**Kick-off memo: caged mini UFO hand drone**

A toy brand that sells only online wants a caged mini UFO hand drone: a small flying saucer that children from eight up fly indoors with bare hands. It has no remote. A toss starts it, it holds its height over the floor, slides away from a hand 200 mm off any side, and stops when it is turned over. It must read as a saucer with a character of its own in a thumbnail photo.

Plan on 200,000 a year, at no more than 8 US dollars ex works.

Targets:
- At most 130 mm across and 60 mm high, and under 50 g.
- The box will state 3.7 V, 14 W and 6 minutes of flight.
- It must still climb when the battery is nearly empty.
- A full charge takes at most 90 minutes from the brand's USB lead. This has a micro-B plug with a body 10.6 mm wide and 8.5 mm high.
- A palm that catches it presses 10 N straight down on the middle of the top.
- It falls 1 m onto a hard floor, on any part of its edge, without a crack. Cracked toys come back in the first week, and we pay the postage.
- EN 71-1 and ASTM F963 apply. A hand laid flat on the top or the underside must not touch a moving blade.
- The owner can change a damaged propeller with a small screwdriver, so that we post a spare and not a new toy.

The maker is a toy moulder with its own electronics line. Its presses take two-plate tools with six side slides at most. For fire safety, nobody solders on a toy once its battery is in.

**Design reasoning**

**What has to be lifted, caught and dropped**

1. **Work with 46 g.** My goal for the parts is 40 g, but their estimated sum is nearer 46 g, so thrust is sized for that: 0.046 × 9.81 = 0.45 N. The other cases are the 10 N palm and the 1 m fall, which brings 0.45 J to one spot of the rim.

**Lift inside a cage**

2. **Four fixed rotors.** A coaxial pair of 110 mm rotors would fit the 130 mm limit and sweep twice the area, for less power. But to slide away from a hand it needs a tilting linkage, which every crash would bend. Four rotors steer by speed alone; like senses sit on the diagonals, so turning needs no extra part.

3. **115 mm across, not 130.** At 130 mm the propellers grow by 13 %, but the cage mouldings, about 17.5 g, grow by some 28 %, which makes the toy 11 % heavier. Hover power changes by 1.11^1.5 / 1.13 = 1.03, so the larger toy gains nothing.

4. **38 mm propellers on a 43 mm square.** Neighbouring tips pass 5 mm apart, and each clears the nearest screw post by 2 mm.

5. **Brushed coreless motors, 7 × 16 mm, direct drive.** Brushless motors would need a three-phase driver each; these need one MOSFET each, which the 8 dollars favour. Each rotor carries 0.11 N. I estimate 0.66 mN·m at 31,500 rpm, against 0.65 rated and 2.6 stalled: 2 % over, so a lighter load or a motor rated higher is needed, and the first samples must show how hot the cans get. The heat is 1.34² A² × 0.73 Ω = 1.3 W, so two vents in each socket open the can to the downwash. The motor's own bushes carry the shaft. Five crush ribs on a 6.8 mm circle grip the can, which is held between a shoulder below and the hub cover's collar above.

6. **A 350 mAh cell, knowingly short of 6 minutes.** At an estimated 4.4 A, 6 minutes need 0.44 / 0.85 = 0.52 Ah. A 500 mAh cell adds about 4 g, which raises the current to about 5 A: still only 5.1 minutes, with less thrust in hand. I keep the climb, so the minutes stay missed until the brand answers the question below. The cell's 25 C rating gives 8.75 A, and its protection strip and plug pass 7.5 A, against 7.3 A at full thrust by estimate. That is too close: a stronger strip and plug, or a throttle cap, must come before release.

**A cage that breathes and takes a palm**

7. **A domed lattice on top.** Four flat ribs, 3.3 × 1 mm and 44 mm long, would each carry 2.5 N: 2.5 × 44 / 2 = 55 N·mm on 0.55 mm³ is 100 MPa, over twice what ABS bears. So the top rises 19.5 mm above the seam and works as an arch, with finer veins tying the ribs together. Sixteen short veins split the windows at the edge, which would otherwise be about 11 mm wide and admit the toy standards' test finger, 8.6 mm thick.

8. **One moulding carries everything.** Separate arms, sockets and feet would need simpler moulds but add screws and minutes to every toy. The lower frame joins rim, guard rings, sockets, feet and battery tub. Only four sensor eyes and the charging window lie across the mould's opening direction: five slides, within the six allowed. There are four guard rings, 8.1 mm apart, because three would leave 9 to 9.5 mm between them and nearly 12 mm beside the hub, enough for the test finger. The fourth ring and the cage's short veins weigh about 0.7 g and take, I estimate, 1 % of the thrust.

9. **Eight pads stiffen the rim.** They are about 10 mm wide, and ribs, arms or posts stand behind them. Between them a fall lands on the thin rings. The left and right pads stand on solid cheeks. A foot under each motor takes the landing, and a 1.5 mm web ties each socket to the tub.

10. **ABS for the red pieces, PP for the propellers.** ABS takes lacquer and yields before it tears. PP blades bend in a strike. Most cage and cover walls are 1 mm, for weight.

**Seeing hands, and charging under the rings**

11. **Five infrared emitters, one receiver.** A receiver on every side would cost four more parts. Instead the emitters are pulsed in turn, and one receiver under the tub reads all the echoes. Three emitters wear black hoods; the left and right ones stand bare.

12. **A raised charging socket.** Its 3.1 mm riser puts the top of the plug's body at 17.7 mm, just under the guard rings at 18 mm. Without it the plug would hit them. The charger gives 0.3 A.

13. **Plugs on everything that comes after the cell.** Six plug pairs serve the motors, rim emitters and cell, since soldering is barred by then. Motor leads rise in a duct beside the can and run inside the arm. Emitter leads run in sleeves or grooves. All stay below the blades. The 0.5 A slide switch can't carry the motors, so it feeds the logic and the gate drive of a master MOSFET.

**Making**

- Lower frame: ABS, moulded with five slides. Its socket vents open downward and need none.
- Upper cage: ABS, two-plate tool, gated at the rear pad's seam so that the disc stays clean. All windows open upward with 0.7° of draft.
- Hub cover: ABS, two-plate tool with a polished cavity. A faceted cap and a mask in relief give the saucer its face.
- These three are lacquered red, with sockets, eyes and screw holes masked.
- Propellers: PP, one tool for each sense. Hoods: black ABS, moulded.
- Lead sleeves: cut from TPE sleeving. Foam pads: die cut.
- Control board: four layers, for 7 A beside fine-pitch chips.
- Bought: motors, cell with protection strip, emitters, receiver, lamp, switch, charging socket, connectors and ten 1.4 × 5 mm tapping screws.

**Assembly and service**

1. Stick the cell into the tub on one foam pad and lay the second on top; 0.8 mm stays free for swelling.
2. Lower the finished board over two pegs and drive two screws.
3. Fit the rim emitters with their sleeves and hoods, then press in the motors.
4. Push in the plugs, the cell's last.
5. Fit the hub cover with four screws from below.
6. Press on the propellers. Raised dots pair the clockwise ones with their arms.
7. Fit the upper cage by its four pegs, with four screws from below.

To change a propeller, undo the cage's four screws and pull it off. The cell lies under cover and board, so changing it is a workshop job.

**Check against the brief**

- Size: met, 115 × 115 × 50 mm against 130 across and 60 high.
- Mass under 50 g: to be tested. I estimate about 46 g as drawn, and the thicker rails and rim asked for below must fit into the 4 g left; weigh the first samples.
- 3.7 V: met, by a single 3.7 V cell. 14 W: missed, hover alone draws 4.4 × 3.7 = 16.3 W.
- 6 minutes: missed, 0.85 × 0.35 / 4.4 h = 4.1 minutes. The box text must change, for watts and minutes alike: will the brand print what the finished toy measures?
- Climb on a low battery: to be tested. I estimate thrust of 1.16 times the weight at 3.6 V; a weaker cell would use that up, and at 50 g only 1.07 is left, so a heavier rim may need stronger motors.
- Charge in 90 minutes: to be tested; about 80 expected.
- Charging plug: to be tested. It clears the rings by 0.3 mm, but the socket's mouth lies 1.3 mm behind the tub's outer face. If the brand's plug doesn't latch, the socket must move outward.
- At most six slides, and no soldering after the cell: met, with five slides and plugs.
- 10 N palm: to be tested on the moulded dome.
- 1 m fall: missed by my estimate, and the weakest point. I expect a lasting bend, and a crack is possible from about 0.75 m on a rigid floor. Thicker rails and rim would cost climb, but they must come before release, proved by drops from 1 m. How thick they have to be, and what that does to mass, motor load and climb, is still to be worked out; the model doesn't have them yet.
- Flat hand: met. Blades stay about 8 mm below the lattice and over 8 mm above the guard rings.
- Toy standards: to be tested. The widest openings above and below the blades are about 8.3 mm as drawn, against 8.6 mm for the standards' test finger, but thin veins and rings may give way a little to a push; if so, they must be thicker or closer. The rim slots at blade height are 6.6 mm high, and the blade tips pass 8 mm inside the rim.
- Hand at 200 mm: to be tested. Side echoes reach the receiver far off its axis. Should they prove too weak, the sides need receivers of their own.
- Toss start, height hold and inversion stop: to be tested with the firmware, which isn't part of this design yet.
- Propeller change: met, four screws.
- Thumbnail look: to be tested on photos of the first lacquered samples.
- 8 dollars: not costed. Parts, press time and tool cavities for 200,000 a year are still to be worked out. Brushed motors, the single receiver and the one-piece frame serve it.

design.py (build123d, millimetres) builds the pieces and their assembly, and ends with product, the parts list, where each made piece names the folder of its shop programs. Its other words: bodies: what moves as one, the first standing still; joins: how the copies of a body hold; joints: a tree, each at 0 in the pose drawn; holds_by: the pair that keeps a setting, or hand, or load; stops: copies that meet at the end of a range; cables: drawn only; order: each copy with the way it comes from, and how far; show: about six seconds of the product at work; yearly: how many are made in a year; spec: the ratings, loads, sizes and flows of such a product; drives: what moves each axis; balances: it walks, flies, swims or balances. Part 1 of 2:

FILE: design.py
"""Caged mini UFO hand drone: four propellers in a two-part lattice cage, steered by infrared reflection."""

from functools import cache
from math import atan, cos, degrees, pi, radians, sin, sqrt, tan

from build123d import *


# ---- The whole
RIM_R = 57.5
HEIGHT = 50
SEAM_Z = 30.5  # the two halves of the cage meet here
WALL = 1
CAGE_WALL = 1
DRAFT, RIB_DRAFT = 1, 0.7
LEAN = tan(radians(RIB_DRAFT))
GRIP, SEAT_PLAY, CRUSH_RIB = 0.2, 0.1, 0.4  # a motor has play in its bore, and crushes V-ribs by GRIP on the diameter
GLUE_PLAY = 0.15  # on the diameter of a glued seat
PIP_D, PIP_H = 1.2, 0.3  # raised dots pair the clockwise propellers with their arms
AXES = (0, 90, 180, 270)  # main ribs and sensor arms
DIAGONALS = (45, 135, 225, 315)  # motor arms
HOODED, BARE = (270, 90), (180, 0)  # sensor arms: front and rear, left and right
UP, DOWN = (0, 0, 1), (0, 0, -1)
ON_FLOOR = (Align.CENTER, Align.CENTER, Align.MIN)
HANGING = (Align.CENTER, Align.CENTER, Align.MAX)

# ---- Rim: eight pads, with a slot between each two
PAD_W = 10
SLOT_TOP_Z = 33.4
SLOT_BOTTOM_Z = 26.8
SLOT_CORNER = 2
UPPER_RING_TOP_Z = 35.4
LOWER_RING_BOTTOM_Z = 24.8
BOSS_R = 54  # circle of the screws and pegs behind the pads
BOSS_D = 3.2
PEG_D, PEG_L = 2, 2.2  # too thick for the screw holes, so the cage seats only the right way round
PEG_PLAY = 0.3
PEG_BOSS_D = PEG_D + PEG_PLAY + 2 * WALL

# ---- Upper cage: nodes of one eighth of the lattice, as (radius, angle from a main rib)
DOME = [(2.5, HEIGHT), (28, 47.9), (50.5, 40.9), (RIM_R, SEAM_Z)]  # (radius, height): a flat crown, then three tangent arcs
DISC_R = 11.2
RIB_W = 3.3
WINDOW_CORNER = 0.45
STAR_ROOT, STAR_TIP = (11.8, 45), (20, 0)
VEIN_ROOT, INNER_FORK, OUTER_FORK, VEIN_END = (14.5, 22.5), (28, 22.5), (39, 22.5), (60, 22.5)
RIB_VEIN, RIB_VEIN_END, DIAGONAL_VEIN, DIAGONAL_VEIN_END = (43.4, 12.5), (60, 12.5), (43.4, 32.5), (60, 32.5)  # they keep a finger out of the windows at the edge
RIB_FORK, RIB_END, RIB_PAD_ROOT, RIB_PAD = (38.5, 0), (53, 0), (55, 0), (60, 0)
DIAGONAL_FORK, DIAGONAL_END, DIAGONAL_PAD = (38, 45), (53, 45), (60, 45)
STRANDS = [  # from, to, width at the crown
    (STAR_ROOT, STAR_TIP, 1.6),
    (VEIN_ROOT, VEIN_END, 1.4),
    (INNER_FORK, RIB_FORK, 1.5),
    (INNER_FORK, DIAGONAL_FORK, 1.6),
    (OUTER_FORK, RIB_END, 1.7),
    (OUTER_FORK, DIAGONAL_END, 1.9),
    (STAR_ROOT, DIAGONAL_END, 1.7),
    (RIB_VEIN, RIB_VEIN_END, 1.2),
    (DIAGONAL_VEIN, DIAGONAL_VEIN_END, 1.2),
    (DIAGONAL_END, DIAGONAL_PAD, 3),
    (RIB_PAD_ROOT, RIB_PAD, 7.2),
]

# ---- Lower frame
DECK_Z = 21  # top of the hub and the arms; the cover stands on it
DECK_BOTTOM_Z = 18.7
DECK_FLOOR_T = 1
DECK_FLOOR_Z = DECK_BOTTOM_Z + DECK_FLOOR_T
BOWL_R = 15  # round of the rim below the seam
GUARD_RINGS, HUB_RING = (32.6, 41.7, 50.8), 23.5  # 8.1 apart, too close for the standards' test finger of 8.6
GUARD_W, GUARD_BOTTOM_Z, GUARD_TOP_Z = 1, 18, 20.4
PARTING_Z = (GUARD_BOTTOM_Z + GUARD_TOP_Z) / 2  # the mould parts through the arms and the guard rings
HUB_R, HUB_LONG, HUB_BLEND = 18, 1.3, 9  # the hub is drawn out by HUB_LONG to front and rear
MOTOR_ARM_W = 7
WEB_T, WEB_Z, WEB_BLEND = 1.5, (8.2, 11.5), 1  # under each motor arm, from the floor of the tub up to the duct; it carries a hard landing
SPOKE_W, GROOVE_W = 3.5, 1.2  # narrow channels: outer motor arms and side sensor arms
POST_D, POST_BORE = 5.2, 3  # screw posts under the diagonal pads
POST_BLEND = 2  # where a post stands on its arm
SCREW_SEAT = 1.2
EAR_R, EAR_D, EAR_TOP_Z = 37.7, 3.2, 22.7  # the cover's screw bosses, outside the motors
EAR_BOTTOM_Z, EAR_PLAY = 18.6, 0.4  # they stand in cups of the frame
CUP_D, CUP_BOTTOM_Z = EAR_D + EAR_PLAY + 2 * WALL, EAR_BOTTOM_Z - SCREW_SEAT
GUSSET_ASIDE, GUSSET_Z, GUSSET_R = 2.1, 13.8, 38.3  # two under each cup, with the screw between them

# ---- Rotors
ROTOR_XY = 21.5  # half the side of the rotor square
ROTOR_R = ROTOR_XY * sqrt(2)
MOTOR_D, MOTOR_L, SHAFT_D, SHAFT_L, NOSE_D = 7, 16, 0.8, 4.5, 2.5  # coreless motor 7 x 16, with the fast winding that this weight needs
MOTOR_TOP_Z = 26
MOTOR_BOTTOM_Z = MOTOR_TOP_Z - MOTOR_L
SOCKET_D, SOCKET_BORE = 9.3, MOTOR_D + SEAT_PLAY
SOCKET_BOTTOM_Z = 9.4
RIB_ANGLES = (0, 65, 156, 204, 295)  # the crush ribs stand between the vents and the duct; 180 is toward the hub
VENT_W, VENT_ANGLE, VENT_R, VENT_TOP_Z = 3.2, 118, 2.9, 17.5  # two in each socket let the wash cool the can
WELL_D, WELL_Z = 4, 8  # room for the leads under the motor
DUCT_W, DUCT_REACH = 1.6, 5.3  # the leads rise beside the can
FOOT_TOP_Z, FOOT_TOP_D, FOOT_TIP_D = 7, 4.2, 3.3
PROP_R, PROP_PITCH, PROP_ROOT_ANGLE = 19, 25, 33
PROP_Z = 31  # plane of the blades
PROP_HUB_D, PROP_HUB_BELOW, PROP_HUB_ABOVE = 4, 3.7, 2.6
PROP_BORE = SHAFT_D - 0.05  # the trade's bore for a 0.8 shaft; the PP takes a set at the first fitting
BLADE_T, BLADE_EDGE, BLADE_CAMBER = 0.9, 0.5, 0.45  # thick enough for PP to fill
BLADE = [(1, 1.2, -1.2), (3, 1.6, -1.8), (5.5, 2.4, -2.8), (9, 3, -3.4), (12.5, 3, -3.3), (16, 2.7, -2.9), (19.5, 2.2, -2.2)]  # radius, leading and trailing edge
BLADE_TIP_CORNER = 1.8
ROTORS = {  # name: direction of its arm, sense from above (1 is anticlockwise), angle of the blades
    "front left": (225, 1, 61),
    "front right": (315, -1, 151),
    "rear right": (45, 1, 49),
    "rear left": (135, -1, 127),
}

# ---- Battery tub and what it holds
TUB_X, TUB_Y, TUB_CLIP, TUB_CORNER, TUB_WALL = 16.7, 17.6, 27.1, 3.2, 1  # half sizes; the corners are clipped at x + y
TUB_BOTTOM_Z = 7
TUB_FLOOR_Z = TUB_BOTTOM_Z + TUB_WALL
CELL_W, CELL_L, CELL_T, CELL_STRIP = 18, 28, 8, 4  # pack 801830, 32 long: its pouch, and its protection strip on the folded seam
STRIP_Z, STRIP_T = 1, 2.5  # the strip lies low on the pouch's end, and the leads loop in the room over it
FENCE_X, FENCE_L, FENCE_TOP_Z = 9.85, 6, 15.8  # walls that keep the pouch off switch and socket
FOAM_W, FOAM_L, FOAM_T, FOAM_CORNER = 17, 26, 0.5, 1.5  # one pad sticks the cell to the floor and one covers it
CELL_Z = TUB_FLOOR_Z + FOAM_T
SWELL = 0.8  # free over the upper pad, a tenth of the cell
BOARD_Z, BOARD_T = CELL_Z + CELL_T + FOAM_T + SWELL, 0.8
BOARD_TOP_Z = BOARD_Z + BOARD_T
BOARD_X, BOARD_Y, BOARD_CLIP, BOARD_CORNER = 15.3, 16.2, 25.1, 2.5  # as for the tub
NOTCH_W, NOTCH_Y = 7.4, 13.4  # the cell's leads rise through the board's rear edge
CELL_LOOP_Y = 15.8  # they swing out so far, which lets their plug lift clear of its header
SEAT_XY = 11.1  # four seats under the board: two take its screws and two have pegs
SCREW_SEATS, SCREW_SEAT_D = [(SEAT_XY, SEAT_XY), (-SEAT_XY, -SEAT_XY)], 3
PEG_SEATS, PEG_SEAT_D = [(-SEAT_XY, SEAT_XY), (SEAT_XY, -SEAT_XY)], 2.2
SEAT_PEG_D, SEAT_HOLE_D, SEAT_PILOT_L = 1.1, 1.3, 7
SWITCH_AT = (12.7, 3)
SWITCH_L, SWITCH_W, SWITCH_H, SWITCH_PITCH = 8.5, 3.7, 3.5, 2.5
LEVER_L, LEVER_X, LEVER_Y, SWITCH_TRAVEL = 9, 2, 1.5, 2
USB_AT = (-BOARD_X, -4.8)  # mouth of the charging socket
USB_W, USB_H, USB_L = 7.5, 2.5, 4.4  # USB micro-B receptacle
USB_RAISE = 3.1  # its riser, so that the standard's plug, 10.6 x 8.5, passes under the guard rings
USB_LEGS = (3.5, 1.45)  # its front shell legs: aside, and behind the mouth
USB_REAR_LEGS = (2.5, 4.15)
DOWN_EMITTER_AT, DOWN_WINDOW_D = (12.5, -4.6), 3.8  # the window in the floor is too small for its hood to pass
RECEIVER_AT = (-12.3, 0.8)
RECEIVER_Z = 6.4  # back of its flange; the whole lens hangs below the tub and looks out under it, 9 degrees up on the worst side
RECEIVER_GUIDE_D, RECEIVER_GUIDE_Z = 4.2, 5.6  # a collar under the floor steadies the flange
RECEIVER_LEG, RECEIVER_PITCH, RECEIVER_HOLE_D = 0.4, 1.27, 0.7
LEG, LEG_HOLE_D, LEG_PROUD = 0.5, 0.9, 0.8  # leads of the parts that are soldered through the board

# ---- Plugs, all pushed down into headers on top of the board: length along the leads, width, height and pitch
MOTOR_PLUG = (4.3, 4.2, 1.4, 1.2)  # JST ACH, 2 poles
CELL_PLUG = (5.2, 7.4, 1.9, 2)  # 3 poles: minus, thermistor, plus
EMITTER_PLUG, EMITTER_PLUG_TOP = (2.2, 8.6, 3, 0.8), 3.9  # JST SUR, 8 poles, upright
PLUG_SHELL = 0.35
MOTOR_PLUGS = {arm: ((x * 6.9, y * 13.2), 90 - 90 * x) for arm, x, y in ((45, 1, 1), (135, -1, 1), (225, -1, -1), (315, 1, -1))}  # place, and the way the leads leave
CELL_PLUG_AT, EMITTER_PLUG_AT = (0, 9.4), (0, -7.4)
EMITTER_POLES = (180, 270, 90, 0)  # the arms that the pairs of poles serve, from the left
MOTOR_WIRE_D, SENSOR_WIRE_D, CELL_WIRE_D = 0.5, 0.4, 1.1
ARCH, ARCH_WAYS = 1.4, {180: 140, 270: 270, 90: 70, 0: 40}  # radius and direction in which each pair bends away over the emitter plug

# ---- Infrared units
LED_D, LED_L, LED_FLANGE_D, LED_FLANGE_T, LED_PITCH = 3, 5.2, 3.8, 1, 2.54  # T-1 package
HOOD_D, HOOD_L, HOOD_BORE = 5.2, 8, LED_D + GLUE_PLAY
HOOD_Z = 23.3  # axis of the front and rear units
HOOD_START_R = RIM_R - 0.5 - HOOD_L
HOOD_SEAT_L = 3  # the straight length that is glued on the diode and in the eye; the rest has draft
HOOD_EYE = (HOOD_START_R - WALL, 51.3)  # the eye's lip lies between the diode's flange and the hood, and stops both
SLEEVE_D, SLEEVE_WALL, SLEEVE_L = 4.5, 0.5, 26  # stretched over the diode's flange
CHANNEL_W, CHANNEL_ROOM, CHANNEL_BOTTOM_Z, CHANNEL_TOP_Z = 7.8, 5.4, 19.5, 22.6
SIDE_Z = 22.7  # axis of the left and right emitters
SIDE_EYE = (46, 48)
CRADLE_R, CRADLE_W = 40, 6
CRADLE_BLEND, EYE_BLEND = 1, 1.5  # where the cradle meets its arm and its eye
RAIL_SPAN, RAIL_ROOM, RAIL_TOP_Z = 7, 4.5, 24.3  # the two rails from a side cradle to the rim
RAIL_END_Z, RAIL_KNEE = 28.7, 6  # they rise from the outer guard ring to the pad; both are solid cheeks, which carry a knock on it
RAIL_PARTING_R = 51.5  # outside this, the mould reaches between the rails from below
TAB_R, TAB_L, TAB_TOP_Z = 35, 2.6, 22.7

# ---- Hub cover
COVER_TOP_Z = 24
COLLAR_TOP_Z = MOTOR_TOP_Z + WALL
COLLAR_HOLE_D = 5.6
CAP_R, CAP_TOP_Z = 14.5, 28.2  # the faceted cap
CAP_KNEE_R, CAP_KNEE_Z, CAP_FACETS = 9.5, 26.8, 8
TONGUE_R = 21.5
RELIEF = 0.35  # the mask on the cap stands out by this much; its right half is a brow, an eye and a cheek
MASK = [
    [(0, 4), (8.2, 5.8), (8, 6.9), (0, 5.2)],
    [(3, 3.4), (7.8, 4.5), (8.2, 0), (5.8, -3.4), (3, -0.9)],
    [(1.8, -1.6), (7, -6.2), (6.3, -7), (1.8, -3)],
]
PUPIL_AT, PUPIL_L, PUPIL_W = (5.4, 0.4), 3.6, 1.4
GILL_R, GILL_L, GILL_W, GILL_PITCH = 11.5, 2.6, 0.9, 2  # three short ribs on each of the two front corner facets
GRILLE_AT, GRILLE_L, GRILLE_W, GRILLE_PITCH = (0, -9.1), 8, 1.05, 2.1  # three slots under the mask air the board
LAMP_Z = 23  # flange of the status lamp, whose tip shows in the cap
ARM_PIP_R = 23

# ---- Screws: 1.4 x 5 tapping screws, from below but for the board's two
SCREW_D, SCREW_L, SCREW_HEAD_D, SCREW_HEAD_H = 1.4, 5, 2.7, 1.16
PILOT_D, CLEAR_D = 1.1, 1.7


def polar(r, angle):
    return r * cos(radians(angle)), r * sin(radians(angle))


def row(centre, pitch, count, angle=90):
    """Evenly spaced places in a row, along y unless another direction is given."""
    steps = [polar(pitch * (k - (count - 1) / 2), angle) for k in range(count)]
    return [(centre[0] + x, centre[1] + y) for x, y in steps]


def turned(angles):
    """Places turned about the vertical axis."""
    return [Rotation(0, 0, a) for a in angles]


def radial(angle, r, z):
    """The plane across an arm at radius r; its normal points outward and its y is up."""
    return Plane((*polar(r, angle), z), x_dir=(*polar(1, angle + 90), 0), z_dir=(*polar(1, angle), 0))


def lengthwise(angle):
    """The upright plane along an arm: x is the radius and y the height."""
    return Plane((0, 0, 0), x_dir=(*polar(1, angle), 0), z_dir=(*polar(1, angle - 90), 0))


def crush_ribs(length, lead_in):
    """The V-ribs along z that grip a motor; their crests have no draft, and their lead-in is on top."""
    crest = (MOTOR_D - GRIP) / 2
    with BuildPart() as ribs:
        with BuildSketch():
            for angle in RIB_ANGLES:
                with Locations(polar(crest + CRUSH_RIB, angle)):
                    RegularPolygon(CRUSH_RIB, 3, rotation=180 + angle)
        extrude(amount=length)
        with Locations((0, 0, length)):
            Cone(crest - 0.05, crest + CRUSH_RIB, lead_in, align=HANGING, mode=Mode.SUBTRACT)
    return ribs.part


@cache
def dome(inset=0):
    """The solid that the upper cage is cut from."""
    with BuildPart() as body:
        with BuildSketch(Plane.XZ):
            with BuildLine():
                start, way = Line((0, HEIGHT - inset), (DOME[0][0], HEIGHT - inset)) @ 1, Vector(1, 0)
                for a, b in zip(DOME, DOME[1:]):
                    lean = Edge.make_tangent_arc(a, way, b) % 1
                    start, way = TangentArc(start, Vector(b) + Vector(lean.Y, -lean.X) * inset, tangent=way) @ 1, lean
                Polyline(start, (0, start.Y), (0, HEIGHT - inset))
            make_face()
        revolve(axis=Axis.Z)
    return body.part


def bowl_profile(inset=0):
    """Half the section of the lower frame's rounded outside."""
    with BuildSketch() as profile:
        with Locations((RIM_R - BOWL_R, SEAM_Z)):
            Circle(BOWL_R - inset)
            Rectangle(RIM_R - BOWL_R, 2 * (BOWL_R - inset), align=(Align.MAX, Align.CENTER))
        with Locations((0, DECK_BOTTOM_Z)):
            Rectangle(2 * RIM_R, SEAM_Z - DECK_BOTTOM_Z, align=Align.MIN, mode=Mode.INTERSECT)
    return profile.sketch


@cache
def bowl(inset=0):
    with BuildPart() as body:
        revolve(Plane.XZ * bowl_profile(inset), Axis.Z)
    return body.part


@cache
def rim_slots():
    """The eight slots between the pads, half in the cage and half in the frame."""
    length = 2 * (RIM_R * sin(pi / 8) - PAD_W / 2)
    with BuildPart() as slots:
        with BuildSketch(*[radial(22.5 + 45 * k, RIM_R - 7, (SLOT_TOP_Z + SLOT_BOTTOM_Z) / 2) for k in range(8)]):
            RectangleRounded(length, SLOT_TOP_Z - SLOT_BOTTOM_Z, SLOT_CORNER)
        extrude(amount=9)
    return slots.part


@cache
def cage_windows():
    """The 72 windows of the lattice; they widen upward, for draft."""
    top = HEIGHT + 0.5
    with BuildSketch(Plane.XY.offset(top)) as eighth:
        Polygon((0, 0), (2 * RIM_R, 0), (2 * RIM_R, 2 * RIM_R), align=None)
        Circle(RIM_R, mode=Mode.INTERSECT)
        Circle(DISC_R, mode=Mode.SUBTRACT)
        Rectangle(4 * RIM_R, RIB_W, mode=Mode.SUBTRACT)
        for start, end, width in STRANDS:
            a, b = Vector(polar(*start)), Vector(polar(*end))
            SlotCenterPoint((a + b) / 2, b, width, mode=Mode.SUBTRACT)
    with BuildPart() as quarter:
        for window in eighth.sketch.faces():
            rounded = window.outer_wire().offset_2d(-WINDOW_CORNER).offset_2d(WINDOW_CORNER)
            extrude(Face(rounded), amount=top - UPPER_RING_TOP_Z, dir=(0, 0, -1), taper=RIB_DRAFT)
        mirror(about=Plane.XZ)
    with BuildPart() as windows:
        with Locations(*turned(AXES)):
            add(quarter.part)
    return windows.part


def cage_bosses():
    """The bosses behind the pads, drawn out into the wall."""
    with BuildPart() as bosses:
        with BuildSketch(Plane.XY.offset(SEAM_Z)):
            with PolarLocations(BOSS_R + 2, 8):
                SlotCenterToCenter(4, BOSS_D - 0.2)
        extrude(amount=10, taper=-RIB_DRAFT)
        add(dome(CAGE_WALL / 2), mode=Mode.INTERSECT)
    return bosses.part


@cache
def make_upper_cage():
    with BuildPart() as cage:
        add(dome())
        add(dome(CAGE_WALL), mode=Mode.SUBTRACT)
        add(rim_slots(), mode=Mode.SUBTRACT)
        add(cage_windows(), mode=Mode.SUBTRACT)
        add(cage_bosses())
        with Locations((0, 0, SEAM_Z)):
            with PolarLocations(BOSS_R, 4, 45):  # pilot holes with a lead-in
                Cylinder(PILOT_D / 2, SCREW_L - SCREW_SEAT + 0.7, align=ON_FLOOR, mode=Mode.SUBTRACT)
                Cone(PILOT_D / 2 + 0.2, PILOT_D / 2, 0.2, align=ON_FLOOR, mode=Mode.SUBTRACT)
            with PolarLocations(BOSS_R, 4):  # locating pegs
                Cylinder(PEG_D / 2, PEG_L, align=HANGING)
        chamfer(cage.edges().group_by(Axis.Z)[0], 0.3)
    return cage.part


def hub_outline(inset=0):
    """The hub and its four motor arms, in plan."""
    with BuildSketch() as outline:
        SlotCenterToCenter(2 * HUB_LONG, 2 * (HUB_R - inset), rotation=90)
        for angle in DIAGONALS[:2]:
            Rectangle(2 * ROTOR_R, MOTOR_ARM_W - 2 * inset, rotation=angle)
        fillet([v for v in outline.vertices() if Vector(v).length < HUB_R + HUB_LONG and min(abs(v.X), abs(v.Y)) > 2 * HUB_LONG], HUB_BLEND + inset)
    return outline.sketch


def clipped_square(x, y, clip, corner):
    with BuildSketch() as outline:
        Rectangle(2 * x, 2 * y)
        chamfer(outline.vertices(), x + y - clip)
        fillet(outline.vertices(), corner)
    return outline.sketch


def tub_outline(inset=0):
    return clipped_square(TUB_X - inset, TUB_Y - inset, TUB_CLIP - inset * sqrt(2), TUB_CORNER - inset)


def motor_socket():
    """A motor's socket with its foot and its wire duct, about its own axis; the hub lies toward -x."""
    r, lean = SOCKET_D / 2, LEAN * (DECK_BOTTOM_Z - SOCKET_BOTTOM_Z)
    with BuildPart() as socket:
        with BuildSketch(Plane.XZ) as section:
            Polygon((0, 0), (FOOT_TIP_D / 2, 0), (FOOT_TOP_D / 2, FOOT_TOP_Z), (r - lean, SOCKET_BOTTOM_Z), (r, DECK_BOTTOM_Z + WALL / 2), (r - 0.04, DECK_Z), (0, DECK_Z), align=None)
            fillet(section.vertices().group_by(Axis.Y)[0].sort_by(Axis.X)[-1], 1.2)
        revolve(axis=Axis.Z)
        with BuildSketch(Plane.XY.offset(DECK_BOTTOM_Z)):
            with Locations((-(DUCT_REACH + WALL) / 2, 0)):
                SlotOverall(DUCT_REACH + WALL + 0.2, DUCT_W + 2 * WALL + 0.2)
        extrude(amount=-(DECK_BOTTOM_Z - WELL_Z + WALL), taper=RIB_DRAFT)
        with BuildSketch(Plane.XY.offset(VENT_TOP_Z)):  # the vents are open downward, so the mould needs no slides for them
            for angle in (VENT_ANGLE, -VENT_ANGLE):
                with Locations(polar(VENT_R + r / 2, angle)):
                    RectangleRounded(r, VENT_W, 0.4, rotation=angle)
        extrude(amount=FOOT_TOP_Z - VENT_TOP_Z, taper=-RIB_DRAFT, mode=Mode.SUBTRACT)
    return socket.part


def arm_ribs():
    """Under a motor arm along +x: the web from tub to duct, blended into the tub, and the two gussets under the cup."""
    root, tip = TUB_CLIP / sqrt(2) - LEAN * (DECK_BOTTOM_Z - TUB_BOTTOM_Z), ROTOR_R - DUCT_REACH - WALL
    with BuildPart() as ribs:
        with BuildSketch(Plane.XY.offset(DECK_BOTTOM_Z)) as plan:
            with Locations((root - WALL / 2, 0)):
                Rectangle(tip - root + WALL, WEB_T, align=(Align.MIN, Align.CENTER))
                Rectangle(WALL / 2, WEB_T + 3 * WEB_BLEND, align=(Align.MIN, Align.CENTER))
            fillet([v for v in plan.vertices().group_by(Axis.X)[1] if abs(v.Y) < WEB_T], WEB_BLEND)
            with Locations(*row((ROTOR_R, 0), 2 * GUSSET_ASIDE, 2)):
                Rectangle(GUSSET_R - ROTOR_R, WALL, align=(Align.MIN, Align.CENTER))
        extrude(amount=WEB_Z[0] - DECK_BOTTOM_Z, taper=RIB_DRAFT)
        with BuildSketch(Plane.XZ):
            Polygon((0, WEB_Z[0]), (root, WEB_Z[0]), (tip, WEB_Z[1]), (ROTOR_R + MOTOR_D / 2, GUSSET_Z), (GUSSET_R, CUP_BOTTOM_Z), (GUSSET_R, DECK_BOTTOM_Z), (0, DECK_BOTTOM_Z), align=None)
        extrude(amount=MOTOR_ARM_W, both=True, mode=Mode.INTERSECT)
    return ribs.part


def socket_room():
    """The bore for the motor, the well and the duct for its leads, and the core in the foot."""
    mouth = SOCKET_BORE / 2 + LEAN * (DECK_Z - MOTOR_BOTTOM_Z)
    with BuildPart() as room:
        with BuildSketch(Plane.XZ):
            Polygon((0, 3), (0.6, 3), (0.8, FOOT_TOP_Z + 0.8), (WELL_D / 2 - 0.1, WELL_Z + 0.4), (WELL_D / 2, MOTOR_BOTTOM_Z), (SOCKET_BORE / 2, MOTOR_BOTTOM_Z),
                    (mouth, DECK_Z - 0.4), (mouth + 0.2, DECK_Z), (0, DECK_Z), align=None)
        revolve(axis=Axis.Z)
        with BuildSketch(Plane.XY.offset(DECK_Z)):
            with Locations((-DUCT_REACH / 2, 0)):
                SlotOverall(DUCT_REACH + 0.25, DUCT_W + 0.25)
        extrude(amount=-(DECK_Z - WELL_Z), taper=RIB_DRAFT)
        with Locations((0, 0, MOTOR_BOTTOM_Z)):
            add(crush_ribs(DECK_Z - MOTOR_BOTTOM_Z - 0.5, 1), mode=Mode.SUBTRACT)
    return room.part


def hood_arm():
    """The wide channel for a hooded emitter, along +x, with its eye and the cheeks that carry the pad."""
    rise, from_floor = SEAM_Z - CHANNEL_BOTTOM_Z, (Align.CENTER, Align.MIN)
    with BuildPart() as eye:
        with BuildSketch(Plane.XY.offset(CHANNEL_BOTTOM_Z)):
            with Locations((sum(HOOD_EYE) / 2, 0)):
                Rectangle(HOOD_EYE[1] - HOOD_EYE[0], CHANNEL_W - WALL / 2)
        extrude(amount=HOOD_Z + (HOOD_D + GLUE_PLAY) / 2 + WALL - CHANNEL_BOTTOM_Z, taper=RIB_DRAFT)
        fillet(eye.edges().filter_by(Axis.X).group_by(Axis.Z)[-1], 2.5)
    with BuildPart() as arm:
        with BuildSketch(Plane.XZ):
            Polygon((HUB_R - 2, CHANNEL_BOTTOM_Z), (RIM_R, CHANNEL_BOTTOM_Z), (RIM_R, SEAM_Z), (BOSS_R + 1, SEAM_Z), (HOOD_EYE[0] - 3, CHANNEL_TOP_Z),
                    (TONGUE_R + 0.2, CHANNEL_TOP_Z), (TONGUE_R + 0.2, DECK_Z), (HUB_R - 2, DECK_Z), align=None)
        extrude(amount=CHANNEL_W, both=True)
        with BuildSketch(radial(0, 0, CHANNEL_BOTTOM_Z)):
            Trapezoid(CHANNEL_W, rise, 90 - RIB_DRAFT, align=from_floor)
            with Locations((0, DECK_FLOOR_T)):
                Trapezoid(CHANNEL_ROOM + 2 * LEAN * rise, rise, 90 + RIB_DRAFT, align=from_floor, mode=Mode.SUBTRACT)
        extrude(amount=RIM_R, mode=Mode.INTERSECT)
        with Locations((HOOD_EYE[1] - 0.2, 0, CHANNEL_BOTTOM_Z)):  # no floor under the mouth of the hood
            Box(RIM_R, CHANNEL_ROOM, DECK_FLOOR_T, align=(Align.MIN, Align.CENTER, Align.MIN), mode=Mode.SUBTRACT)
        add(eye.part)
        add(bowl(0.3), mode=Mode.INTERSECT)
    return arm.part


def deck_blend(radius, width):
    """The round between the top of an arm and a wall that stands on it at x = 0; the hub lies toward -x."""
    with BuildPart() as blend:
        with BuildSketch(Plane.XZ):
            with Locations((-radius, DECK_Z + radius)):
                Rectangle(radius, radius, align=(Align.MIN, Align.MAX))
                Circle(radius, mode=Mode.SUBTRACT)
        extrude(amount=width / 2, both=True)
    return blend.part


def rail_gap():
    """The section between the outer ends of two rails; it narrows upward."""
    rise = SEAM_Z - DECK_BOTTOM_Z
    with BuildSketch() as gap:
        Trapezoid(RAIL_ROOM + LEAN * rise, rise, 90 - RIB_DRAFT, align=(Align.CENTER, Align.MIN))
    return gap.sketch


def side_arm():
    """The narrow channel for a bare emitter, along +x, with its cradle, eye and rails."""
    rise, from_floor = SEAM_Z - DECK_BOTTOM_Z, (Align.CENTER, Align.MIN)
    with BuildPart() as eye:
        with BuildSketch(Plane.XY.offset(DECK_BOTTOM_Z)):
            with Locations((sum(SIDE_EYE) / 2, 0)):
                Rectangle(SIDE_EYE[1] - SIDE_EYE[0], RAIL_SPAN + 0.2)
        extrude(amount=SIDE_Z + LED_D / 2 + WALL + 0.1 - DECK_BOTTOM_Z, taper=RIB_DRAFT)
        fillet(eye.edges().filter_by(Axis.X).group_by(Axis.Z)[-1], 1)
    with BuildPart() as arm:
        with BuildSketch(Plane.XZ) as side:
            root = SIDE_EYE[1] - 0.5
            Polygon((root, DECK_BOTTOM_Z), (RIM_R, DECK_BOTTOM_Z), (RIM_R, RAIL_END_Z), (GUARD_RINGS[2], RAIL_TOP_Z), (root, RAIL_TOP_Z), align=None)
            fillet(side.vertices().group_by(Axis.X)[1], RAIL_KNEE)
        extrude(amount=RAIL_SPAN, both=True)
        with BuildSketch(radial(0, 0, DECK_BOTTOM_Z)):
            Trapezoid(RAIL_SPAN, rise, 90 - RIB_DRAFT, align=from_floor)
        extrude(amount=RIM_R, mode=Mode.INTERSECT)
        with BuildSketch(radial(0, RAIL_PARTING_R, DECK_BOTTOM_Z)):
            Trapezoid(RAIL_ROOM + 2 * LEAN * rise, rise, 90 + RIB_DRAFT, align=from_floor)
        extrude(amount=-RIM_R, mode=Mode.SUBTRACT)
        extrude(radial(0, RAIL_PARTING_R, DECK_BOTTOM_Z) * rail_gap(), amount=RIM_R, mode=Mode.SUBTRACT)
        add(bowl(0.1), mode=Mode.INTERSECT)
        with BuildSketch(Plane.XY.offset(DECK_Z)) as plan:
            with Locations((HUB_R - 2, 0)):
                Rectangle(CRADLE_R - HUB_R + 2, SPOKE_W, align=(Align.MIN, Align.CENTER))
            with Locations((CRADLE_R, 0)):
                Rectangle(GUARD_RINGS[2] - CRADLE_R, CRADLE_W, align=(Align.MIN, Align.CENTER))
            fillet([v for v in plan.vertices().group_by(Axis.X)[1] if abs(v.Y) < CRADLE_W / 2 - 0.1], CRADLE_BLEND)
        extrude(amount=GUARD_BOTTOM_Z - DECK_Z)  # as deep as the guard rings where it lies between them
        Cylinder(GUARD_RINGS[0], DECK_BOTTOM_Z, align=ON_FLOOR, mode=Mode.SUBTRACT)
        add(eye.part)
        with Locations(*row((SIDE_EYE[0] + 0.1, 0), CRADLE_W - WALL, 2)):
            add(deck_blend(EYE_BLEND, WALL))
    return arm.part


def wire_hook():
    """The hook over a side arm's groove, about its own middle."""
    with BuildPart() as hook:
        with BuildSketch(Plane.YZ):
            Polygon((GROOVE_W / 2, DECK_Z), (SPOKE_W / 2, DECK_Z), (SPOKE_W / 2, TAB_TOP_Z), (0, TAB_TOP_Z), (0, TAB_TOP_Z - WALL), (GROOVE_W / 2, TAB_TOP_Z - WALL), align=None)
        extrude(amount=TAB_L / 2, both=True)
    return hook.part


def hook_windows(top):
    """The openings through which the mould reaches the undersides of the hooks."""
    with BuildPart() as windows:
        with BuildSketch(Plane.XY.offset(GUARD_BOTTOM_Z)):
            with PolarLocations(TAB_R, 2):
                Rectangle(TAB_L + 0.7, GROOVE_W + 0.2)
        extrude(amount=top - GUARD_BOTTOM_Z, taper=DRAFT)
    return windows.part


def eye_core(angle):
    """The bore of a sensor eye, carried on out under the rim; front and rear it widens for the hood."""
    start, z = (HOOD_EYE[0], HOOD_Z) if angle in HOODED else (SIDE_EYE[0], SIDE_Z)
    with BuildPart() as pin:
        with Locations(radial(angle, start, z).location):
            Cylinder(HOOD_BORE / 2, 2 * RIM_R, align=ON_FLOOR)
        if angle in HOODED:
            with Locations(radial(angle, HOOD_START_R, z).location):
                Cylinder((HOOD_D + GLUE_PLAY) / 2, 2 * RIM_R, align=ON_FLOOR)
    return pin.part


def side_cores():
    """The openings that lie across the draw: four sensor eyes and the window of the charging socket."""
    with BuildPart() as blade:  # passes the shell of a USB micro-B plug
        with BuildSketch(radial(180, TUB_X - TUB_WALL - 0.4, BOARD_Z - USB_RAISE - USB_H / 2)):
            with Locations((-USB_AT[1], 0)):
                RectangleRounded(USB_W + 0.3, USB_H + 0.3, 0.8)
        extrude(amount=3 * RIM_R)
    return [*map(eye_core, AXES), blade.part]


@cache
def make_lower_frame():
    with BuildPart() as frame:
        # rim: ring and pads
        add(bowl())
        add(bowl(CAGE_WALL), mode=Mode.SUBTRACT)
        Cylinder(2 * RIM_R, LOWER_RING_BOTTOM_Z, align=ON_FLOOR, mode=Mode.SUBTRACT)
        add(rim_slots(), mode=Mode.SUBTRACT)
        # guard rings, hub and outer motor arms
        with BuildSketch(Plane.XY.offset(GUARD_BOTTOM_Z)):
            for r in (*reversed(GUARD_RINGS), HUB_RING):
                Circle(r + GUARD_W / 2)
                Circle(r - GUARD_W / 2, mode=Mode.SUBTRACT)
        extrude(amount=GUARD_TOP_Z - GUARD_BOTTOM_Z)
        with BuildSketch(Plane.XY.offset(DECK_BOTTOM_Z)):
            with PolarLocations(ROTOR_R, 4, 45):
                Rectangle(GUARD_RINGS[2] + 0.9 - ROTOR_R, SPOKE_W, align=(Align.MIN, Align.CENTER))
            add(hub_outline())
        extrude(amount=DECK_Z - DECK_BOTTOM_Z)
        # cups for the cover's bosses, joined to the sockets
        with BuildSketch(Plane.XY.offset(PARTING_Z), mode=Mode.PRIVATE) as cups:
            with PolarLocations(EAR_R, 4, 45):
                Circle(CUP_D / 2)
                Rectangle(EAR_R - ROTOR_R, CUP_D, align=(Align.MAX, Align.CENTER))
        for z in (CUP_BOTTOM_Z, DECK_Z):
            extrude(cups.sketch, amount=z - PARTING_Z, taper=DRAFT)
        # screw posts under the diagonal pads, and peg bosses behind the others
        with BuildPart(mode=Mode.PRIVATE) as posts:
            with BuildSketch(Plane.XY.offset(DECK_BOTTOM_Z)):
                with PolarLocations(BOSS_R + 1, 4, 45):
                    SlotCenterToCenter(2, POST_D + 0.4)
            extrude(amount=SEAM_Z - DECK_BOTTOM_Z, taper=DRAFT)
            for arms, bottom in ((BARE, SEAM_Z - PEG_L - 0.3), (HOODED, HOOD_Z + 1)):  # front and rear, they reach down to the hood
                with BuildSketch(Plane.XY.offset(bottom)):
                    with PolarLocations(BOSS_R + 2, 2, arms[0]):
                        SlotCenterToCenter(4, PEG_BOSS_D)
                extrude(amount=SEAM_Z - bottom, taper=RIB_DRAFT)
            add(bowl(0.1), mode=Mode.INTERSECT)
        add(posts.part)
        with PolarLocations(BOSS_R - POST_BLEND, 4, 45):
            add(deck_blend(POST_BLEND, SPOKE_W))
        with Locations(*turned(HOODED)):
            add(hood_arm())
        with Locations(*turned(BARE)):
            add(side_arm())
        with Locations((TAB_R, 0), (-TAB_R, 0)):
            add(wire_hook())
        # battery tub
        extrude(Plane.XY.offset(DECK_BOTTOM_Z) * tub_outline(), amount=TUB_BOTTOM_Z - DECK_BOTTOM_Z, taper=DRAFT)
        fillet(frame.edges().group_by(Axis.Z)[0], TUB_WALL)
        with Locations(*turned(DIAGONALS)):
            add(arm_ribs())
        extrude(Plane.XY.offset(DECK_Z) * tub_outline(TUB_WALL - 0.04), amount=TUB_FLOOR_Z - DECK_Z, taper=DRAFT, mode=Mode.SUBTRACT)
        # channels for the leads
        with BuildSketch(Plane.XY.offset(DECK_FLOOR_Z)):
            add(hub_outline(WALL))
            with PolarLocations(ROTOR_R, 4, 45):
                Circle(SOCKET_D / 2 - 0.1, mode=Mode.SUBTRACT)
            with PolarLocations((GUARD_RINGS[1] + GUARD_RINGS[2]) / 2, 4, 45):
                Rectangle(GUARD_RINGS[2] - GUARD_RINGS[1] - 2 * GUARD_W, GROOVE_W)
        extrude(amount=DECK_Z - DECK_FLOOR_Z, mode=Mode.SUBTRACT)
        with BuildSketch(Plane.XY.offset(DECK_FLOOR_Z)):
            Rectangle(2 * SIDE_EYE[0], GROOVE_W)
            with PolarLocations(SIDE_EYE[0], 2):
                Rectangle(SIDE_EYE[0] - CRADLE_R - WALL, CRADLE_W - 2 * WALL, align=(Align.MAX, Align.CENTER))
        extrude(amount=DECK_Z - DECK_FLOOR_Z, mode=Mode.SUBTRACT)
        with Locations((0, 0, CHANNEL_BOTTOM_Z + DECK_FLOOR_T)):
            Box(CHANNEL_ROOM, 2 * TONGUE_R, WALL, align=ON_FLOOR, mode=Mode.SUBTRACT)
        add(hook_windows(TAB_TOP_Z - WALL), mode=Mode.SUBTRACT)
        # motor sockets and feet
        with PolarLocations(ROTOR_R, 4, 45):
            add(motor_socket())
            add(socket_room(), mode=Mode.SUBTRACT)
        # seats for the board, each tied to the wall by a rib
        with BuildSketch(Plane.XY.offset(BOARD_Z)):
            for d, places in ((SCREW_SEAT_D, SCREW_SEATS), (PEG_SEAT_D, PEG_SEATS)):
                with Locations(*places):
                    Circle(d / 2)
            with PolarLocations(SEAT_XY * sqrt(2), 4, 45):
                Rectangle((TUB_CLIP - 2 * SEAT_XY) / sqrt(2) - 0.7 * TUB_WALL, WALL, align=(Align.MIN, Align.CENTER))
        extrude(amount=TUB_FLOOR_Z - BOARD_Z, taper=-RIB_DRAFT)
        with Locations(*[(*at, BOARD_Z) for at in SCREW_SEATS]):
            Cylinder(PILOT_D / 2, SEAT_PILOT_L, align=HANGING, mode=Mode.SUBTRACT)
            Cone(PILOT_D / 2, PILOT_D / 2 + 0.2, 0.2, align=HANGING, mode=Mode.SUBTRACT)
        with Locations(*[(*at, BOARD_Z) for at in PEG_SEATS]):  # pegs with a long lead-in
            Cylinder(SEAT_PEG_D / 2, BOARD_T, align=ON_FLOOR)
            with Locations((0, 0, BOARD_T)):
                Cone(SEAT_PEG_D / 2, SEAT_PEG_D / 2 - 0.25, 0.6, align=ON_FLOOR)
        with BuildSketch(Plane.XY.offset(FENCE_TOP_Z)):
            with Locations((FENCE_X, SWITCH_AT[1]), (-FENCE_X, USB_AT[1])):
                SlotOverall(FENCE_L, WALL, rotation=90)
        extrude(amount=TUB_FLOOR_Z - FENCE_TOP_Z, taper=-RIB_DRAFT)
        # openings in the floor: floor emitter, switch lever and receiver
        with BuildSketch(Plane.XY.offset(TUB_BOTTOM_Z)):
            with Locations(DOWN_EMITTER_AT):
                Circle(DOWN_WINDOW_D / 2)
            with Locations(SWITCH_AT):
                RectangleRounded(LEVER_Y + 1, LEVER_X + SWITCH_TRAVEL + 1, 0.4)
        extrude(amount=TUB_WALL, mode=Mode.SUBTRACT)
        with Locations((*RECEIVER_AT, RECEIVER_GUIDE_Z)):
            Cone(RECEIVER_GUIDE_D / 2 + WALL - 0.05, RECEIVER_GUIDE_D / 2 + WALL, TUB_BOTTOM_Z - RECEIVER_GUIDE_Z, align=ON_FLOOR)
            Cylinder(RECEIVER_GUIDE_D / 2, TUB_FLOOR_Z - RECEIVER_GUIDE_Z, align=ON_FLOOR, mode=Mode.SUBTRACT)
        with Locations((*RECEIVER_AT, TUB_FLOOR_Z)):
            Cone(RECEIVER_GUIDE_D / 2, RECEIVER_GUIDE_D / 2 + 0.3, 0.3, align=HANGING, mode=Mode.SUBTRACT)
        # screw and peg holes
        with Locations((0, 0, EAR_BOTTOM_Z)):
            with PolarLocations(EAR_R, 4, 45):
                Cone((EAR_D + EAR_PLAY) / 2 - 0.1, (EAR_D + EAR_PLAY) / 2, DECK_Z - EAR_BOTTOM_Z, align=ON_FLOOR, mode=Mode.SUBTRACT)
                Cylinder(CLEAR_D / 2, SCREW_SEAT, align=HANGING, mode=Mode.SUBTRACT)
        with Locations((0, 0, DECK_BOTTOM_Z)):
            with PolarLocations(BOSS_R, 4, 45):
                Cone(POST_BORE / 2 + 0.12, POST_BORE / 2, SEAM_Z - SCREW_SEAT - DECK_BOTTOM_Z, align=ON_FLOOR, mode=Mode.SUBTRACT)
                Box(POST_D, POST_BORE - 0.4, LOWER_RING_BOTTOM_Z - DECK_BOTTOM_Z - 0.1, align=(Align.MIN, Align.CENTER, Align.MIN), mode=Mode.SUBTRACT)  # open under the ring
        with Locations((0, 0, SEAM_Z)):
            with PolarLocations(BOSS_R, 4, 45):
                Cylinder(CLEAR_D / 2, SCREW_SEAT, align=HANGING, mode=Mode.SUBTRACT)
            with PolarLocations(BOSS_R, 4):
                Cone((PEG_D + PEG_PLAY) / 2 - 0.04, (PEG_D + PEG_PLAY) / 2, PEG_L + 0.3, align=HANGING, mode=Mode.SUBTRACT)
        for core in side_cores():
            add(core, mode=Mode.SUBTRACT)
    return frame.part


def faceted_cap(inset=0):
    """The low cap over the board: a round skirt with eight facets, and eight more on top."""
    skirt = degrees(atan((CAP_KNEE_Z - COVER_TOP_Z) / (CAP_R - 1 - CAP_KNEE_R)))
    crown = degrees(atan((CAP_TOP_Z - CAP_KNEE_Z) / CAP_KNEE_R))
    with BuildPart() as cap:
        with Locations((0, 0, COVER_TOP_Z - WALL - inset / 2)):
            Cone(CAP_R + 0.6 - 1.5 * inset, CAP_R - 3 - 1.5 * inset, 6, align=ON_FLOOR)
        for k in range(CAP_FACETS):
            for slope, turn in ((skirt, k), (crown, k + 0.5)):
                angle = 360 * turn / CAP_FACETS
                normal = Vector(*polar(sin(radians(slope)), angle), cos(radians(slope)))
                split(bisect_by=Plane(Vector(*polar(CAP_KNEE_R, angle), CAP_KNEE_Z) - normal * inset, z_dir=normal), keep=Keep.BOTTOM)
    return cap.part


@cache
def make_hub_cover():
    with BuildPart() as cover:
        extrude(Plane.XY.offset(DECK_Z) * hub_outline(), amount=COVER_TOP_Z - DECK_Z)
        fillet(cover.edges().group_by(Axis.Z)[-1], 1)
        add(faceted_cap())
        with BuildPart(mode=Mode.PRIVATE) as mask:
            with BuildSketch(Plane.XY.offset(COVER_TOP_Z)):
                for corners in MASK:
                    Polygon(*corners, align=None)
                with Locations(PUPIL_AT):
                    SlotOverall(PUPIL_L, PUPIL_W, rotation=90, mode=Mode.SUBTRACT)
                with Locations(*row(polar(GILL_R, -45), GILL_PITCH, 3, 45)):
                    Rectangle(GILL_L, GILL_W, rotation=-45)
                mirror(about=Plane.YZ)
            extrude(amount=CAP_TOP_Z + RELIEF - COVER_TOP_Z)
            add(faceted_cap(-RELIEF), mode=Mode.INTERSECT)
        add(mask.part)
        with Locations((0, 0, DECK_Z)):  # tongues over the roots of the wide channels
            Box(CHANNEL_W, 2 * TONGUE_R, COVER_TOP_Z - DECK_Z - 0.3, align=ON_FLOOR)
        extrude(Plane.XY.offset(DECK_Z) * hub_outline(WALL), amount=COVER_TOP_Z - WALL - DECK_Z, mode=Mode.SUBTRACT)
        add(faceted_cap(WALL), mode=Mode.SUBTRACT)
        with Locations((0, 0, DECK_Z)):
            Box(CHANNEL_ROOM, 2 * TONGUE_R, COVER_TOP_Z - DECK_Z - 0.3 - WALL, align=ON_FLOOR, mode=Mode.SUBTRACT)
        # collars over the motors, and the screw bosses beyond them
        with Locations((0, 0, DECK_Z)):
            with PolarLocations(ROTOR_R, 4, 45):
                Cone(SOCKET_D / 2 + 0.05, SOCKET_D / 2 - 0.05, COLLAR_TOP_Z - DECK_Z, align=ON_FLOOR)
            with PolarLocations((ROTOR_R + EAR_R) / 2, 4, 45):
                Box(EAR_R - ROTOR_R, EAR_D - 1, 1.2, align=ON_FLOOR)
        fillet(cover.edges().filter_by(GeomType.CIRCLE).filter_by_position(Axis.Z, COLLAR_TOP_Z - 0.01, COLLAR_TOP_Z + 0.01), 0.6)
        with Locations((0, 0, EAR_BOTTOM_Z)):
            with PolarLocations(EAR_R, 4, 45):
                Cone(EAR_D / 2 - 0.1, EAR_D / 2, DECK_Z - EAR_BOTTOM_Z, align=ON_FLOOR)
                with Locations((0, 0, DECK_Z - EAR_BOTTOM_Z)):
                    Cone(EAR_D / 2, EAR_D / 2 - 0.1, EAR_TOP_Z - DECK_Z, align=ON_FLOOR)
                Cylinder(PILOT_D / 2, EAR_TOP_Z - EAR_BOTTOM_Z, align=ON_FLOOR, mode=Mode.SUBTRACT)
                Cone(PILOT_D / 2 + 0.2, PILOT_D / 2, 0.2, align=ON_FLOOR, mode=Mode.SUBTRACT)
        with Locations((0, 0, DECK_Z)):
            with PolarLocations(ROTOR_R, 4, 45):
                Cone(MOTOR_D / 2 + 0.25, MOTOR_D / 2 + 0.15, MOTOR_TOP_Z - DECK_Z, align=ON_FLOOR, mode=Mode.SUBTRACT)
                with Locations((0, 0, MOTOR_TOP_Z - DECK_Z)):
                    Cylinder(COLLAR_HOLE_D / 2, WALL, align=ON_FLOOR, mode=Mode.SUBTRACT)
                with Locations((-SOCKET_D / 2, 0)):  # way for the leads
                    Box(3, DUCT_W + 0.3, 1.2, align=ON_FLOOR, mode=Mode.SUBTRACT)
        with BuildSketch(Plane.XY.offset(DECK_Z)):
            with Locations(*row(GRILLE_AT, GRILLE_PITCH, 3)):
                SlotOverall(GRILLE_L, GRILLE_W)
            Circle(LED_D / 2 + 0.15)  # window of the status lamp
        extrude(amount=HEIGHT, mode=Mode.SUBTRACT)
        with Locations(*[(*polar(ARM_PIP_R, arm), COVER_TOP_Z) for arm, sense, _ in ROTORS.values() if sense < 0]):
            Cone(PIP_D / 2, PIP_D / 2 - 0.1, PIP_H, align=ON_FLOOR)
    return cover.part


def blade_chord(r, lead, trail):
    """Trailing edge, crest and leading edge of a blade's middle line at radius r."""
    slope = min(PROP_PITCH / (2 * pi * r), tan(radians(PROP_ROOT_ANGLE)))
    middle = (lead + trail) / 2
    return Vector(trail, trail * slope), Vector(middle, middle * slope + BLADE_CAMBER), Vector(lead, lead * slope)


@cache
def make_propeller_ccw():
    with BuildPart() as blade:
        for r, lead, trail in BLADE:
            tail, crest, nose = blade_chord(r, lead, trail)
            edge, belly = Vector(0, BLADE_EDGE / 2), Vector(0, BLADE_T / 2)
            with BuildSketch(Plane.YZ.offset(r)):
                with BuildLine():
                    ThreePointArc(tail + edge, crest + belly, nose + edge)
                    Line(nose + edge, nose - edge)
                    ThreePointArc(nose - edge, crest - belly, tail - edge)
                    Line(tail - edge, tail + edge)
                make_face()
        loft()
        with BuildSketch() as tip:
            Trapezoid(5 * BLADE[-1][1] + 6, PROP_R, 73, rotation=-90, align=(Align.CENTER, Align.MIN))
            fillet(tip.vertices().group_by(Axis.X)[-1], BLADE_TIP_CORNER + 0.8)
        extrude(amount=PROP_HUB_ABOVE, both=True, mode=Mode.INTERSECT)
    with BuildPart() as propeller:
        r = PROP_HUB_D / 2
        with BuildSketch(Plane.XZ) as hub:
            Polygon((0, -PROP_HUB_BELOW), (r - 0.25, -PROP_HUB_BELOW), (r, -1.4), (r, 1.4), (r - 0.05, PROP_HUB_ABOVE), (0, PROP_HUB_ABOVE), align=None)
            fillet(hub.vertices().group_by(Axis.Y)[-1].sort_by(Axis.X)[-1], 1.2)
        revolve(axis=Axis.Z)
        with Locations(*turned((0, 180))):
            add(blade.part)
        with Locations((0, 0, -PROP_HUB_BELOW)):  # the shaft stops at the floor of the bore
            Cylinder(PROP_BORE / 2, MOTOR_TOP_Z + SHAFT_L - PROP_Z + PROP_HUB_BELOW, align=ON_FLOOR, mode=Mode.SUBTRACT)
            Cone(PROP_BORE / 2 + 0.3, PROP_BORE / 2, 0.3, align=ON_FLOOR, mode=Mode.SUBTRACT)
    return propeller.part


@cache
def make_propeller_cw():
    with BuildPart() as propeller:
        add(make_propeller_ccw())
        mirror(about=Plane.XZ, mode=Mode.REPLACE)
        with PolarLocations(BLADE[2][0], 2):
            with Locations((0, 0, BLADE_CAMBER)):
                Cone(PIP_D / 2, PIP_D / 2 - 0.1, BLADE_T / 2 + 2 * PIP_H, align=ON_FLOOR)
    return propeller.part


def make_sensor_hood():
    with BuildPart() as hood:
        lean = (HOOD_L - HOOD_SEAT_L) * LEAN
        with BuildSketch(Plane.XZ) as section:
            Polygon((HOOD_BORE / 2, 0), (HOOD_D / 2, 0), (HOOD_D / 2, HOOD_SEAT_L), (HOOD_D / 2 - lean, HOOD_L), (HOOD_BORE / 2 + lean, HOOD_L), (HOOD_BORE / 2, HOOD_SEAT_L), align=None)
            fillet(section.vertices().group_by(Axis.Y)[-1].sort_by(Axis.X)[-1], 0.5)
            chamfer(section.vertices().group_by(Axis.Y)[0].sort_by(Axis.X)[-1], 0.25)
        revolve(axis=Axis.Z)
    return hood.part


def make_lead_sleeve():
    with BuildPart() as sleeve:
        Cylinder(SLEEVE_D / 2, SLEEVE_L, align=ON_FLOOR)
        Cylinder(SLEEVE_D / 2 - SLEEVE_WALL, SLEEVE_L, align=ON_FLOOR, mode=Mode.SUBTRACT)
    return sleeve.part

def board_outline():
    with BuildSketch() as outline:
        add(clipped_square(BOARD_X, BOARD_Y, BOARD_CLIP, BOARD_CORNER))
        with Locations((0, BOARD_Y)):
            RectangleRounded(NOTCH_W, 2 * (BOARD_Y - NOTCH_Y), 0.6, mode=Mode.SUBTRACT)
    return outline.sketch


def make_control_board():
    with BuildPart() as board:
        with BuildSketch():
            add(board_outline())
            for d, places in (
                (CLEAR_D, SCREW_SEATS),
                (SEAT_HOLE_D, PEG_SEATS),
                (LEG_HOLE_D, row(SWITCH_AT, SWITCH_PITCH, 3) + row(DOWN_EMITTER_AT, LED_PITCH, 2) + row((0, 0), LED_PITCH, 2)),
                (RECEIVER_HOLE_D, row(RECEIVER_AT, RECEIVER_PITCH, 3, 0)),
            ):
                with Locations(*places):
                    Circle(d / 2, mode=Mode.SUBTRACT)
            with Locations(*row((USB_AT[0] + USB_LEGS[1], USB_AT[1]), 2 * USB_LEGS[0], 2)):
                SlotOverall(1.15, 0.5, mode=Mode.SUBTRACT)
            with Locations(*row((USB_AT[0] + USB_REAR_LEGS[1], USB_AT[1]), 2 * USB_REAR_LEGS[0], 2)):
                SlotOverall(0.85, 0.55, rotation=90, mode=Mode.SUBTRACT)
        extrude(amount=BOARD_T)
    return board.part


def make_foam_pad():
    with BuildPart() as pad:
        with BuildSketch():
            RectangleRounded(FOAM_W, FOAM_L, FOAM_CORNER)
        extrude(amount=FOAM_T)
    return pad.part


# ---- Bought parts

def make_motor_can():
    with BuildPart() as can:
        Cylinder(MOTOR_D / 2, MOTOR_L, align=HANGING)
        fillet(can.edges().group_by(Axis.Z)[-1], 0.4)
        Cylinder(NOSE_D / 2, 0.5, align=ON_FLOOR)
        with Locations((0, 0, -MOTOR_L)):  # the brush cap lies inside the rolled rim
            Cylinder(MOTOR_D / 2 - 0.5, 0.4, align=ON_FLOOR, mode=Mode.SUBTRACT)
        with Locations((0, 0, 0.5)):
            Hole(SHAFT_D / 2 + 0.03, MOTOR_L - 1.5)
    return can.part


def make_motor_shaft():
    with BuildPart() as shaft:
        with Locations((0, 0, SHAFT_L)):
            Cylinder(SHAFT_D / 2, SHAFT_L + MOTOR_L - 3, align=HANGING)
        chamfer(shaft.edges().group_by(Axis.Z)[-1], 0.1)
    return shaft.part


def make_cell():
    with BuildPart() as cell:
        with Locations((0, -CELL_STRIP / 2)):
            Box(CELL_W, CELL_L, CELL_T, align=ON_FLOOR)
        fillet(cell.edges(), 1.5)
    return cell.part


def make_protection_strip():
    with BuildPart() as strip:
        with Locations((0, CELL_L / 2, STRIP_Z)):
            Box(CELL_W - 2, CELL_STRIP, STRIP_T, align=ON_FLOOR)
        fillet(strip.faces().sort_by(Axis.Y)[-1].edges(), 0.5)
    return strip.part


def t1_package(legs, leg=LEG, pitch=LED_PITCH, count=2):
    """A 3 mm round epoxy package with its flange on z = 0 and its legs cut to length."""
    with BuildPart() as lamp:
        Cylinder(LED_D / 2, LED_L, align=ON_FLOOR)
        fillet(lamp.edges().sort_by(Axis.Z)[-1], LED_D / 2 - 0.1)
        Cylinder(LED_FLANGE_D / 2, LED_FLANGE_T, align=ON_FLOOR)
        with Locations(*row((0, 0), pitch, count)):
            Box(leg, leg, legs, align=HANGING)
    return lamp.part


def make_infrared_emitter():
    return t1_package(BOARD_T + LEG_PROUD)


def make_status_lamp():
    """Over the cell the legs are cut flush with the board."""
    return t1_package(LAMP_Z - BOARD_Z)


def make_infrared_receiver():
    return t1_package(BOARD_TOP_Z + LEG_PROUD - RECEIVER_Z, RECEIVER_LEG, RECEIVER_PITCH, 3)


def make_switch_body():
    """Hangs from z = 0, the board's underside; the lever slides along y."""
    with BuildPart() as body:
        Box(SWITCH_W - 0.4, SWITCH_L - 0.4, SWITCH_H, align=HANGING)
        with Locations((0, 0, -SWITCH_H)):
            Box(SWITCH_W, SWITCH_L, SWITCH_H - 0.8, align=ON_FLOOR)
            Box(LEVER_Y + 0.2, LEVER_X + SWITCH_TRAVEL, 1, align=ON_FLOOR, mode=Mode.SUBTRACT)
        with Locations(*row((0, 0), SWITCH_PITCH, 3)):
            Box(0.4, 0.6, BOARD_T + LEG_PROUD, align=ON_FLOOR)
    return body.part


def make_switch_lever():
    with BuildPart() as lever:
        with Locations((0, -SWITCH_TRAVEL / 2, 0.95 - SWITCH_H)):
            Box(LEVER_Y, LEVER_X, LEVER_L + 0.95, align=HANGING)
    return lever.part


def make_charging_socket():
    """Raised USB micro-B receptacle: hangs from z = 0, with its mouth at x = 0 toward -x."""
    with BuildPart() as socket:
        with BuildSketch(Plane.YZ) as shell:
            Rectangle(USB_W, USB_RAISE + USB_H, align=(Align.CENTER, Align.MAX))
            chamfer(shell.vertices().group_by(Axis.Y)[-1], 0.2)
        extrude(amount=USB_L)
        with BuildSketch(Plane.YZ) as mouth:
            with Locations((0, -USB_RAISE - USB_H / 2)):
                Rectangle(6.9, 1.85)
                chamfer(mouth.vertices().group_by(Axis.Y)[-1], 0.75)
                Rectangle(5, 0.6, mode=Mode.SUBTRACT)
        extrude(amount=3.5, mode=Mode.SUBTRACT)
        for (aside, behind), size in ((USB_LEGS, (0.7, 0.25)), (USB_REAR_LEGS, (0.25, 0.5))):
            with Locations(*[(x, y, -0.2) for x, y in row((behind, 0), 2 * aside, 2)]):
                Box(*size, BOARD_T + 0.2, align=ON_FLOOR)
    return socket.part


def flat_plug(size):
    """A low plug whose leads leave toward +x; two ears key it in its header."""
    length, width, height, _ = size
    with BuildPart() as plug:
        with BuildSketch(Plane.XY.offset(PLUG_SHELL)):
            with Locations((length / 2, 0)):
                Rectangle(length - 2 * PLUG_SHELL, width - 4 * PLUG_SHELL, align=(Align.MAX, Align.CENTER))
            Rectangle(2 * PLUG_SHELL, width - 2 * PLUG_SHELL)
        extrude(amount=height - PLUG_SHELL)
    return plug.part


def header_for(plug, size):
    with BuildPart() as header:
        Box(*size[:3], align=ON_FLOOR)
        add(plug, mode=Mode.SUBTRACT)
    return header.part


def make_motor_plug():
    return flat_plug(MOTOR_PLUG)


def make_motor_header():
    return header_for(make_motor_plug(), MOTOR_PLUG)


def make_cell_plug():
    return flat_plug(CELL_PLUG)


def make_cell_header():
    return header_for(make_cell_plug(), CELL_PLUG)


def make_emitter_plug():
    """The leads leave upward; two chamfers key it in its header."""
    length, width, height, _ = EMITTER_PLUG
    with BuildPart() as plug:
        with BuildSketch(Plane.XY.offset(PLUG_SHELL)) as nose:
            Rectangle(length - 2 * PLUG_SHELL, width - 2 * PLUG_SHELL)
            chamfer(nose.vertices().group_by(Axis.X)[0], 0.5)
        extrude(amount=height - PLUG_SHELL)
        with Locations((0, 0, height)):
            Box(length, width, EMITTER_PLUG_TOP - height, align=ON_FLOOR)
    return plug.part


def make_emitter_header():
    return header_for(make_emitter_plug(), EMITTER_PLUG)


def make_screw():
    with BuildPart() as screw:
        Cylinder(SCREW_HEAD_D / 2, SCREW_HEAD_H, align=ON_FLOOR)
        fillet(screw.edges().sort_by(Axis.Z)[-1], 0.55)
        with BuildSketch(Plane.XZ):
            Polygon((0, 0), (0, -SCREW_L), (0.15, -SCREW_L), (SCREW_D / 2, 0.8 * SCREW_D - SCREW_L), (SCREW_D / 2, 0), align=None)
        revolve(axis=Axis.Z)
        with Locations((0, 0, SCREW_HEAD_H)):
            Box(1.5, 0.35, 0.6, align=HANGING, mode=Mode.SUBTRACT)
            Box(0.35, 1.5, 0.6, align=HANGING, mode=Mode.SUBTRACT)
    return screw.part


# ---- Leads

def on_arm(angle, r, aside, z):
    return Vector(r, aside, z).rotate(Axis.Z, angle)


def lead(d, finish, points):
    """A wire through (point, direction) pairs; none of them crosses a moving joint."""
    return {"d": d, "finish": finish, "through": [["frame", [round(v, 2) for v in at], [round(v, 2) for v in way]] for at, way in points]}


def flat_poles(at, way, size, count):
    """Where the leads enter a flat plug, from pole 1 on."""
    length, _, height, pitch = size
    back = Vector(at) + Vector(polar(length / 2, way))
    return [Vector(*pole, BOARD_TOP_Z + (height + PLUG_SHELL) / 2) for pole in row((back.X, back.Y), pitch, count, way + 90)]


def motor_leads(arm, colours):
    """Out of the brush cap, up the duct beside the can, along the arm and into the plug."""
    inward, rise, bend = on_arm(arm, -1, 0, 0), ROTOR_R - MOTOR_D / 2 - 0.9, 1.75
    at, way = MOTOR_PLUGS[arm]
    return [lead(MOTOR_WIRE_D, f"{colour} plastic", [
        (on_arm(arm, rise + 2 * bend, aside, MOTOR_BOTTOM_Z + 0.3), DOWN),
        (on_arm(arm, rise + bend, aside, MOTOR_BOTTOM_Z + 0.3 - bend), inward),
        (on_arm(arm, rise, aside, MOTOR_BOTTOM_Z + 0.3), UP),
        (on_arm(arm, rise, aside, DECK_Z - 2), UP),
        (on_arm(arm, rise - 2, aside, DECK_Z), inward),
        (on_arm(arm, HUB_R + 3, aside, DECK_Z), inward),
        (pole, (*polar(-1, way), 0))]) for aside, pole, colour in zip((-0.3, 0.3), flat_poles(at, way, MOTOR_PLUG, 2), colours)]
